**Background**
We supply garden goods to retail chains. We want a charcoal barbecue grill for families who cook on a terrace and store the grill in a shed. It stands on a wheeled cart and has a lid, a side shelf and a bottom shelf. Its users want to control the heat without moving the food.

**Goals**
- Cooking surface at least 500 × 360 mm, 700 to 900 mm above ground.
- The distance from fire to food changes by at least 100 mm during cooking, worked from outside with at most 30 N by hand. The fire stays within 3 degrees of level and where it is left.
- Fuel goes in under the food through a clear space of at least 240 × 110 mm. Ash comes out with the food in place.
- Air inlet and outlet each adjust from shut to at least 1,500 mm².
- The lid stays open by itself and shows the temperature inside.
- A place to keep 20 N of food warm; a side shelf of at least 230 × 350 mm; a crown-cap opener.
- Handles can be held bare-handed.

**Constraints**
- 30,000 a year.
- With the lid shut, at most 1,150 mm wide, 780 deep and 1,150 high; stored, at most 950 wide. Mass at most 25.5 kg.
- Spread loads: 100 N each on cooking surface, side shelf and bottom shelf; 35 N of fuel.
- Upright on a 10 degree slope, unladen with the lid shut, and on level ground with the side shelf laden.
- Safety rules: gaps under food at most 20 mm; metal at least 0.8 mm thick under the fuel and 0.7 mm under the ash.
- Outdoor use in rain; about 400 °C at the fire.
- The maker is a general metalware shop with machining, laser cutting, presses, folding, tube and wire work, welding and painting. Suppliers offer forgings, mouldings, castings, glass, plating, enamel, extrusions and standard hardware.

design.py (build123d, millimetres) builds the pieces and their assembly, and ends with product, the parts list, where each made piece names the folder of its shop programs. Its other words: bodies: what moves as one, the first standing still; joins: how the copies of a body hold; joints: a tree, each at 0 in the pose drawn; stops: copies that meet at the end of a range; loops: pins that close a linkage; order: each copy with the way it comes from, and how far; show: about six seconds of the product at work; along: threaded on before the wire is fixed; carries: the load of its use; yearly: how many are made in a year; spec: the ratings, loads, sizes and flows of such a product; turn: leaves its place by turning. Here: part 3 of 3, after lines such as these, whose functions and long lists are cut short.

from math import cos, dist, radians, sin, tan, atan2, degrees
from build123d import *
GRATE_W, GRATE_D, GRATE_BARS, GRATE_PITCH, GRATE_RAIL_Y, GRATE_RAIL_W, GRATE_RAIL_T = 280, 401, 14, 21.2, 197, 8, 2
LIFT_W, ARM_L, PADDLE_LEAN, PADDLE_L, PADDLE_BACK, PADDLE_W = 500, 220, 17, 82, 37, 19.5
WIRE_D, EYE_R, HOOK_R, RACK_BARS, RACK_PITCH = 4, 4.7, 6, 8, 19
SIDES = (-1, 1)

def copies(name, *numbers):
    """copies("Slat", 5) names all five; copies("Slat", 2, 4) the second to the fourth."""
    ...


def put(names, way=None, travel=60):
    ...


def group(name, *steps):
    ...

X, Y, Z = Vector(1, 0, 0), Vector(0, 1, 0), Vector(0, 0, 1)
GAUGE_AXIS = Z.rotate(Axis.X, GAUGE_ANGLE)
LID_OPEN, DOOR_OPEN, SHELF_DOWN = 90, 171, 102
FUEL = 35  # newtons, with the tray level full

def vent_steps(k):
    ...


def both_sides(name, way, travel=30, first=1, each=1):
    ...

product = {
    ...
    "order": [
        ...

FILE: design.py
        group("hood", put("Lid shell-1"), put(copies("Lid edge", 2), -Z, 30), put("Left lid end-1", -X), put("Right lid end-1", X), *both_sides("Lid nut", -X), put(copies("Lid hinge", 2), Y), put("Band-1", -Y),
              *both_sides("Band rivet", X, each=2), put("@lid bar", -Y), put(copies("Handle washer", 2), Y), put(copies("Handle screw", 2), Y), *vent_steps(2),
              put(["Thermometer-1", "Dial-1", "Dial glass-1"], GAUGE_AXIS, 80), put("Thermometer nut-1", -GAUGE_AXIS, 70)),

        group("ash drawer", put("Drawer-1"), put("Drawer brace-1", Z), put("Fascia-1", -Y), put("@drawer bar", -Y), put(copies("Handle screw", 3, 4), Y)),
        put("@bottom shelf"), put("@left frame", -X), put("@right frame", X, 120), *both_sides("Shelf screw", -Y, each=2), *both_sides("Shelf screw", -Y, first=5, each=2),
        put("@firebox", Z), *both_sides("Tab screw", Y, each=2), *both_sides("Ear screw", X, each=2),
        put(copies("Shelf bracket", 2), X), put(copies("Bracket screw", 4), X), put("@side shelf", X), *both_sides("Shelf pivot", Y, each=2),
        *both_sides("Shelf nut", -Y, each=2),
        *both_sides("Rack leg", -X), *[{"put": [clip], "path": [[5 * s, 0, 0], [0, 0, -25], [-25 * s, 0, 0], [0, 0, 60]]} for s, clip in zip(SIDES, copies("Rack clip", 2))],
        put("Tray-1", Z, 120), put("@left grate", Z), put("@right grate", Z), put("@warming rack", Z), *both_sides("Rack screw", X), *both_sides("Rack nut", -X),
        put("@hood", Z, 150), *both_sides("Lid pin", X, 60), put(copies("Lid clip", 2), Z), *both_sides("Rack pivot", X),
        put("@ash drawer", -Y, 460),
    ],

    "show": [
        {"move": {"lid": LID_OPEN, "latch": 90}, "seconds": 1.2},
        {"move": {"door": 110, "low vent": 30}, "seconds": 0.8},
        {"move": {"crank": -360 * 15}, "seconds": 2.5, "steady": True},
        {"move": {"door": 0, "drawer": 200}, "seconds": 0.8},
        {"move": {"lid": 0, "latch": 0, "drawer": 0, "lid vent": 30}, "seconds": 1.2},
    ],
    "carries": [{"on": copies("Grate bar", 2 * GRATE_BARS), "newtons": 100}, {"on": copies("Shelf board", 4), "newtons": 100}, {"on": copies("Slat", 5), "newtons": 100},
                {"on": ["Tray-1"], "newtons": FUEL}, {"on": copies("Rack bar", RACK_BARS), "newtons": 20}],
    "spec": {
        "size": [1020, 680, 1040], "grams": 25500, "hot": {"Tray-1": 400},
        "work": [{"drive": "crank", "by": "hand", "out": "lift", "travel": 30, "newtons": FUEL * ARM_L}],
    },
}
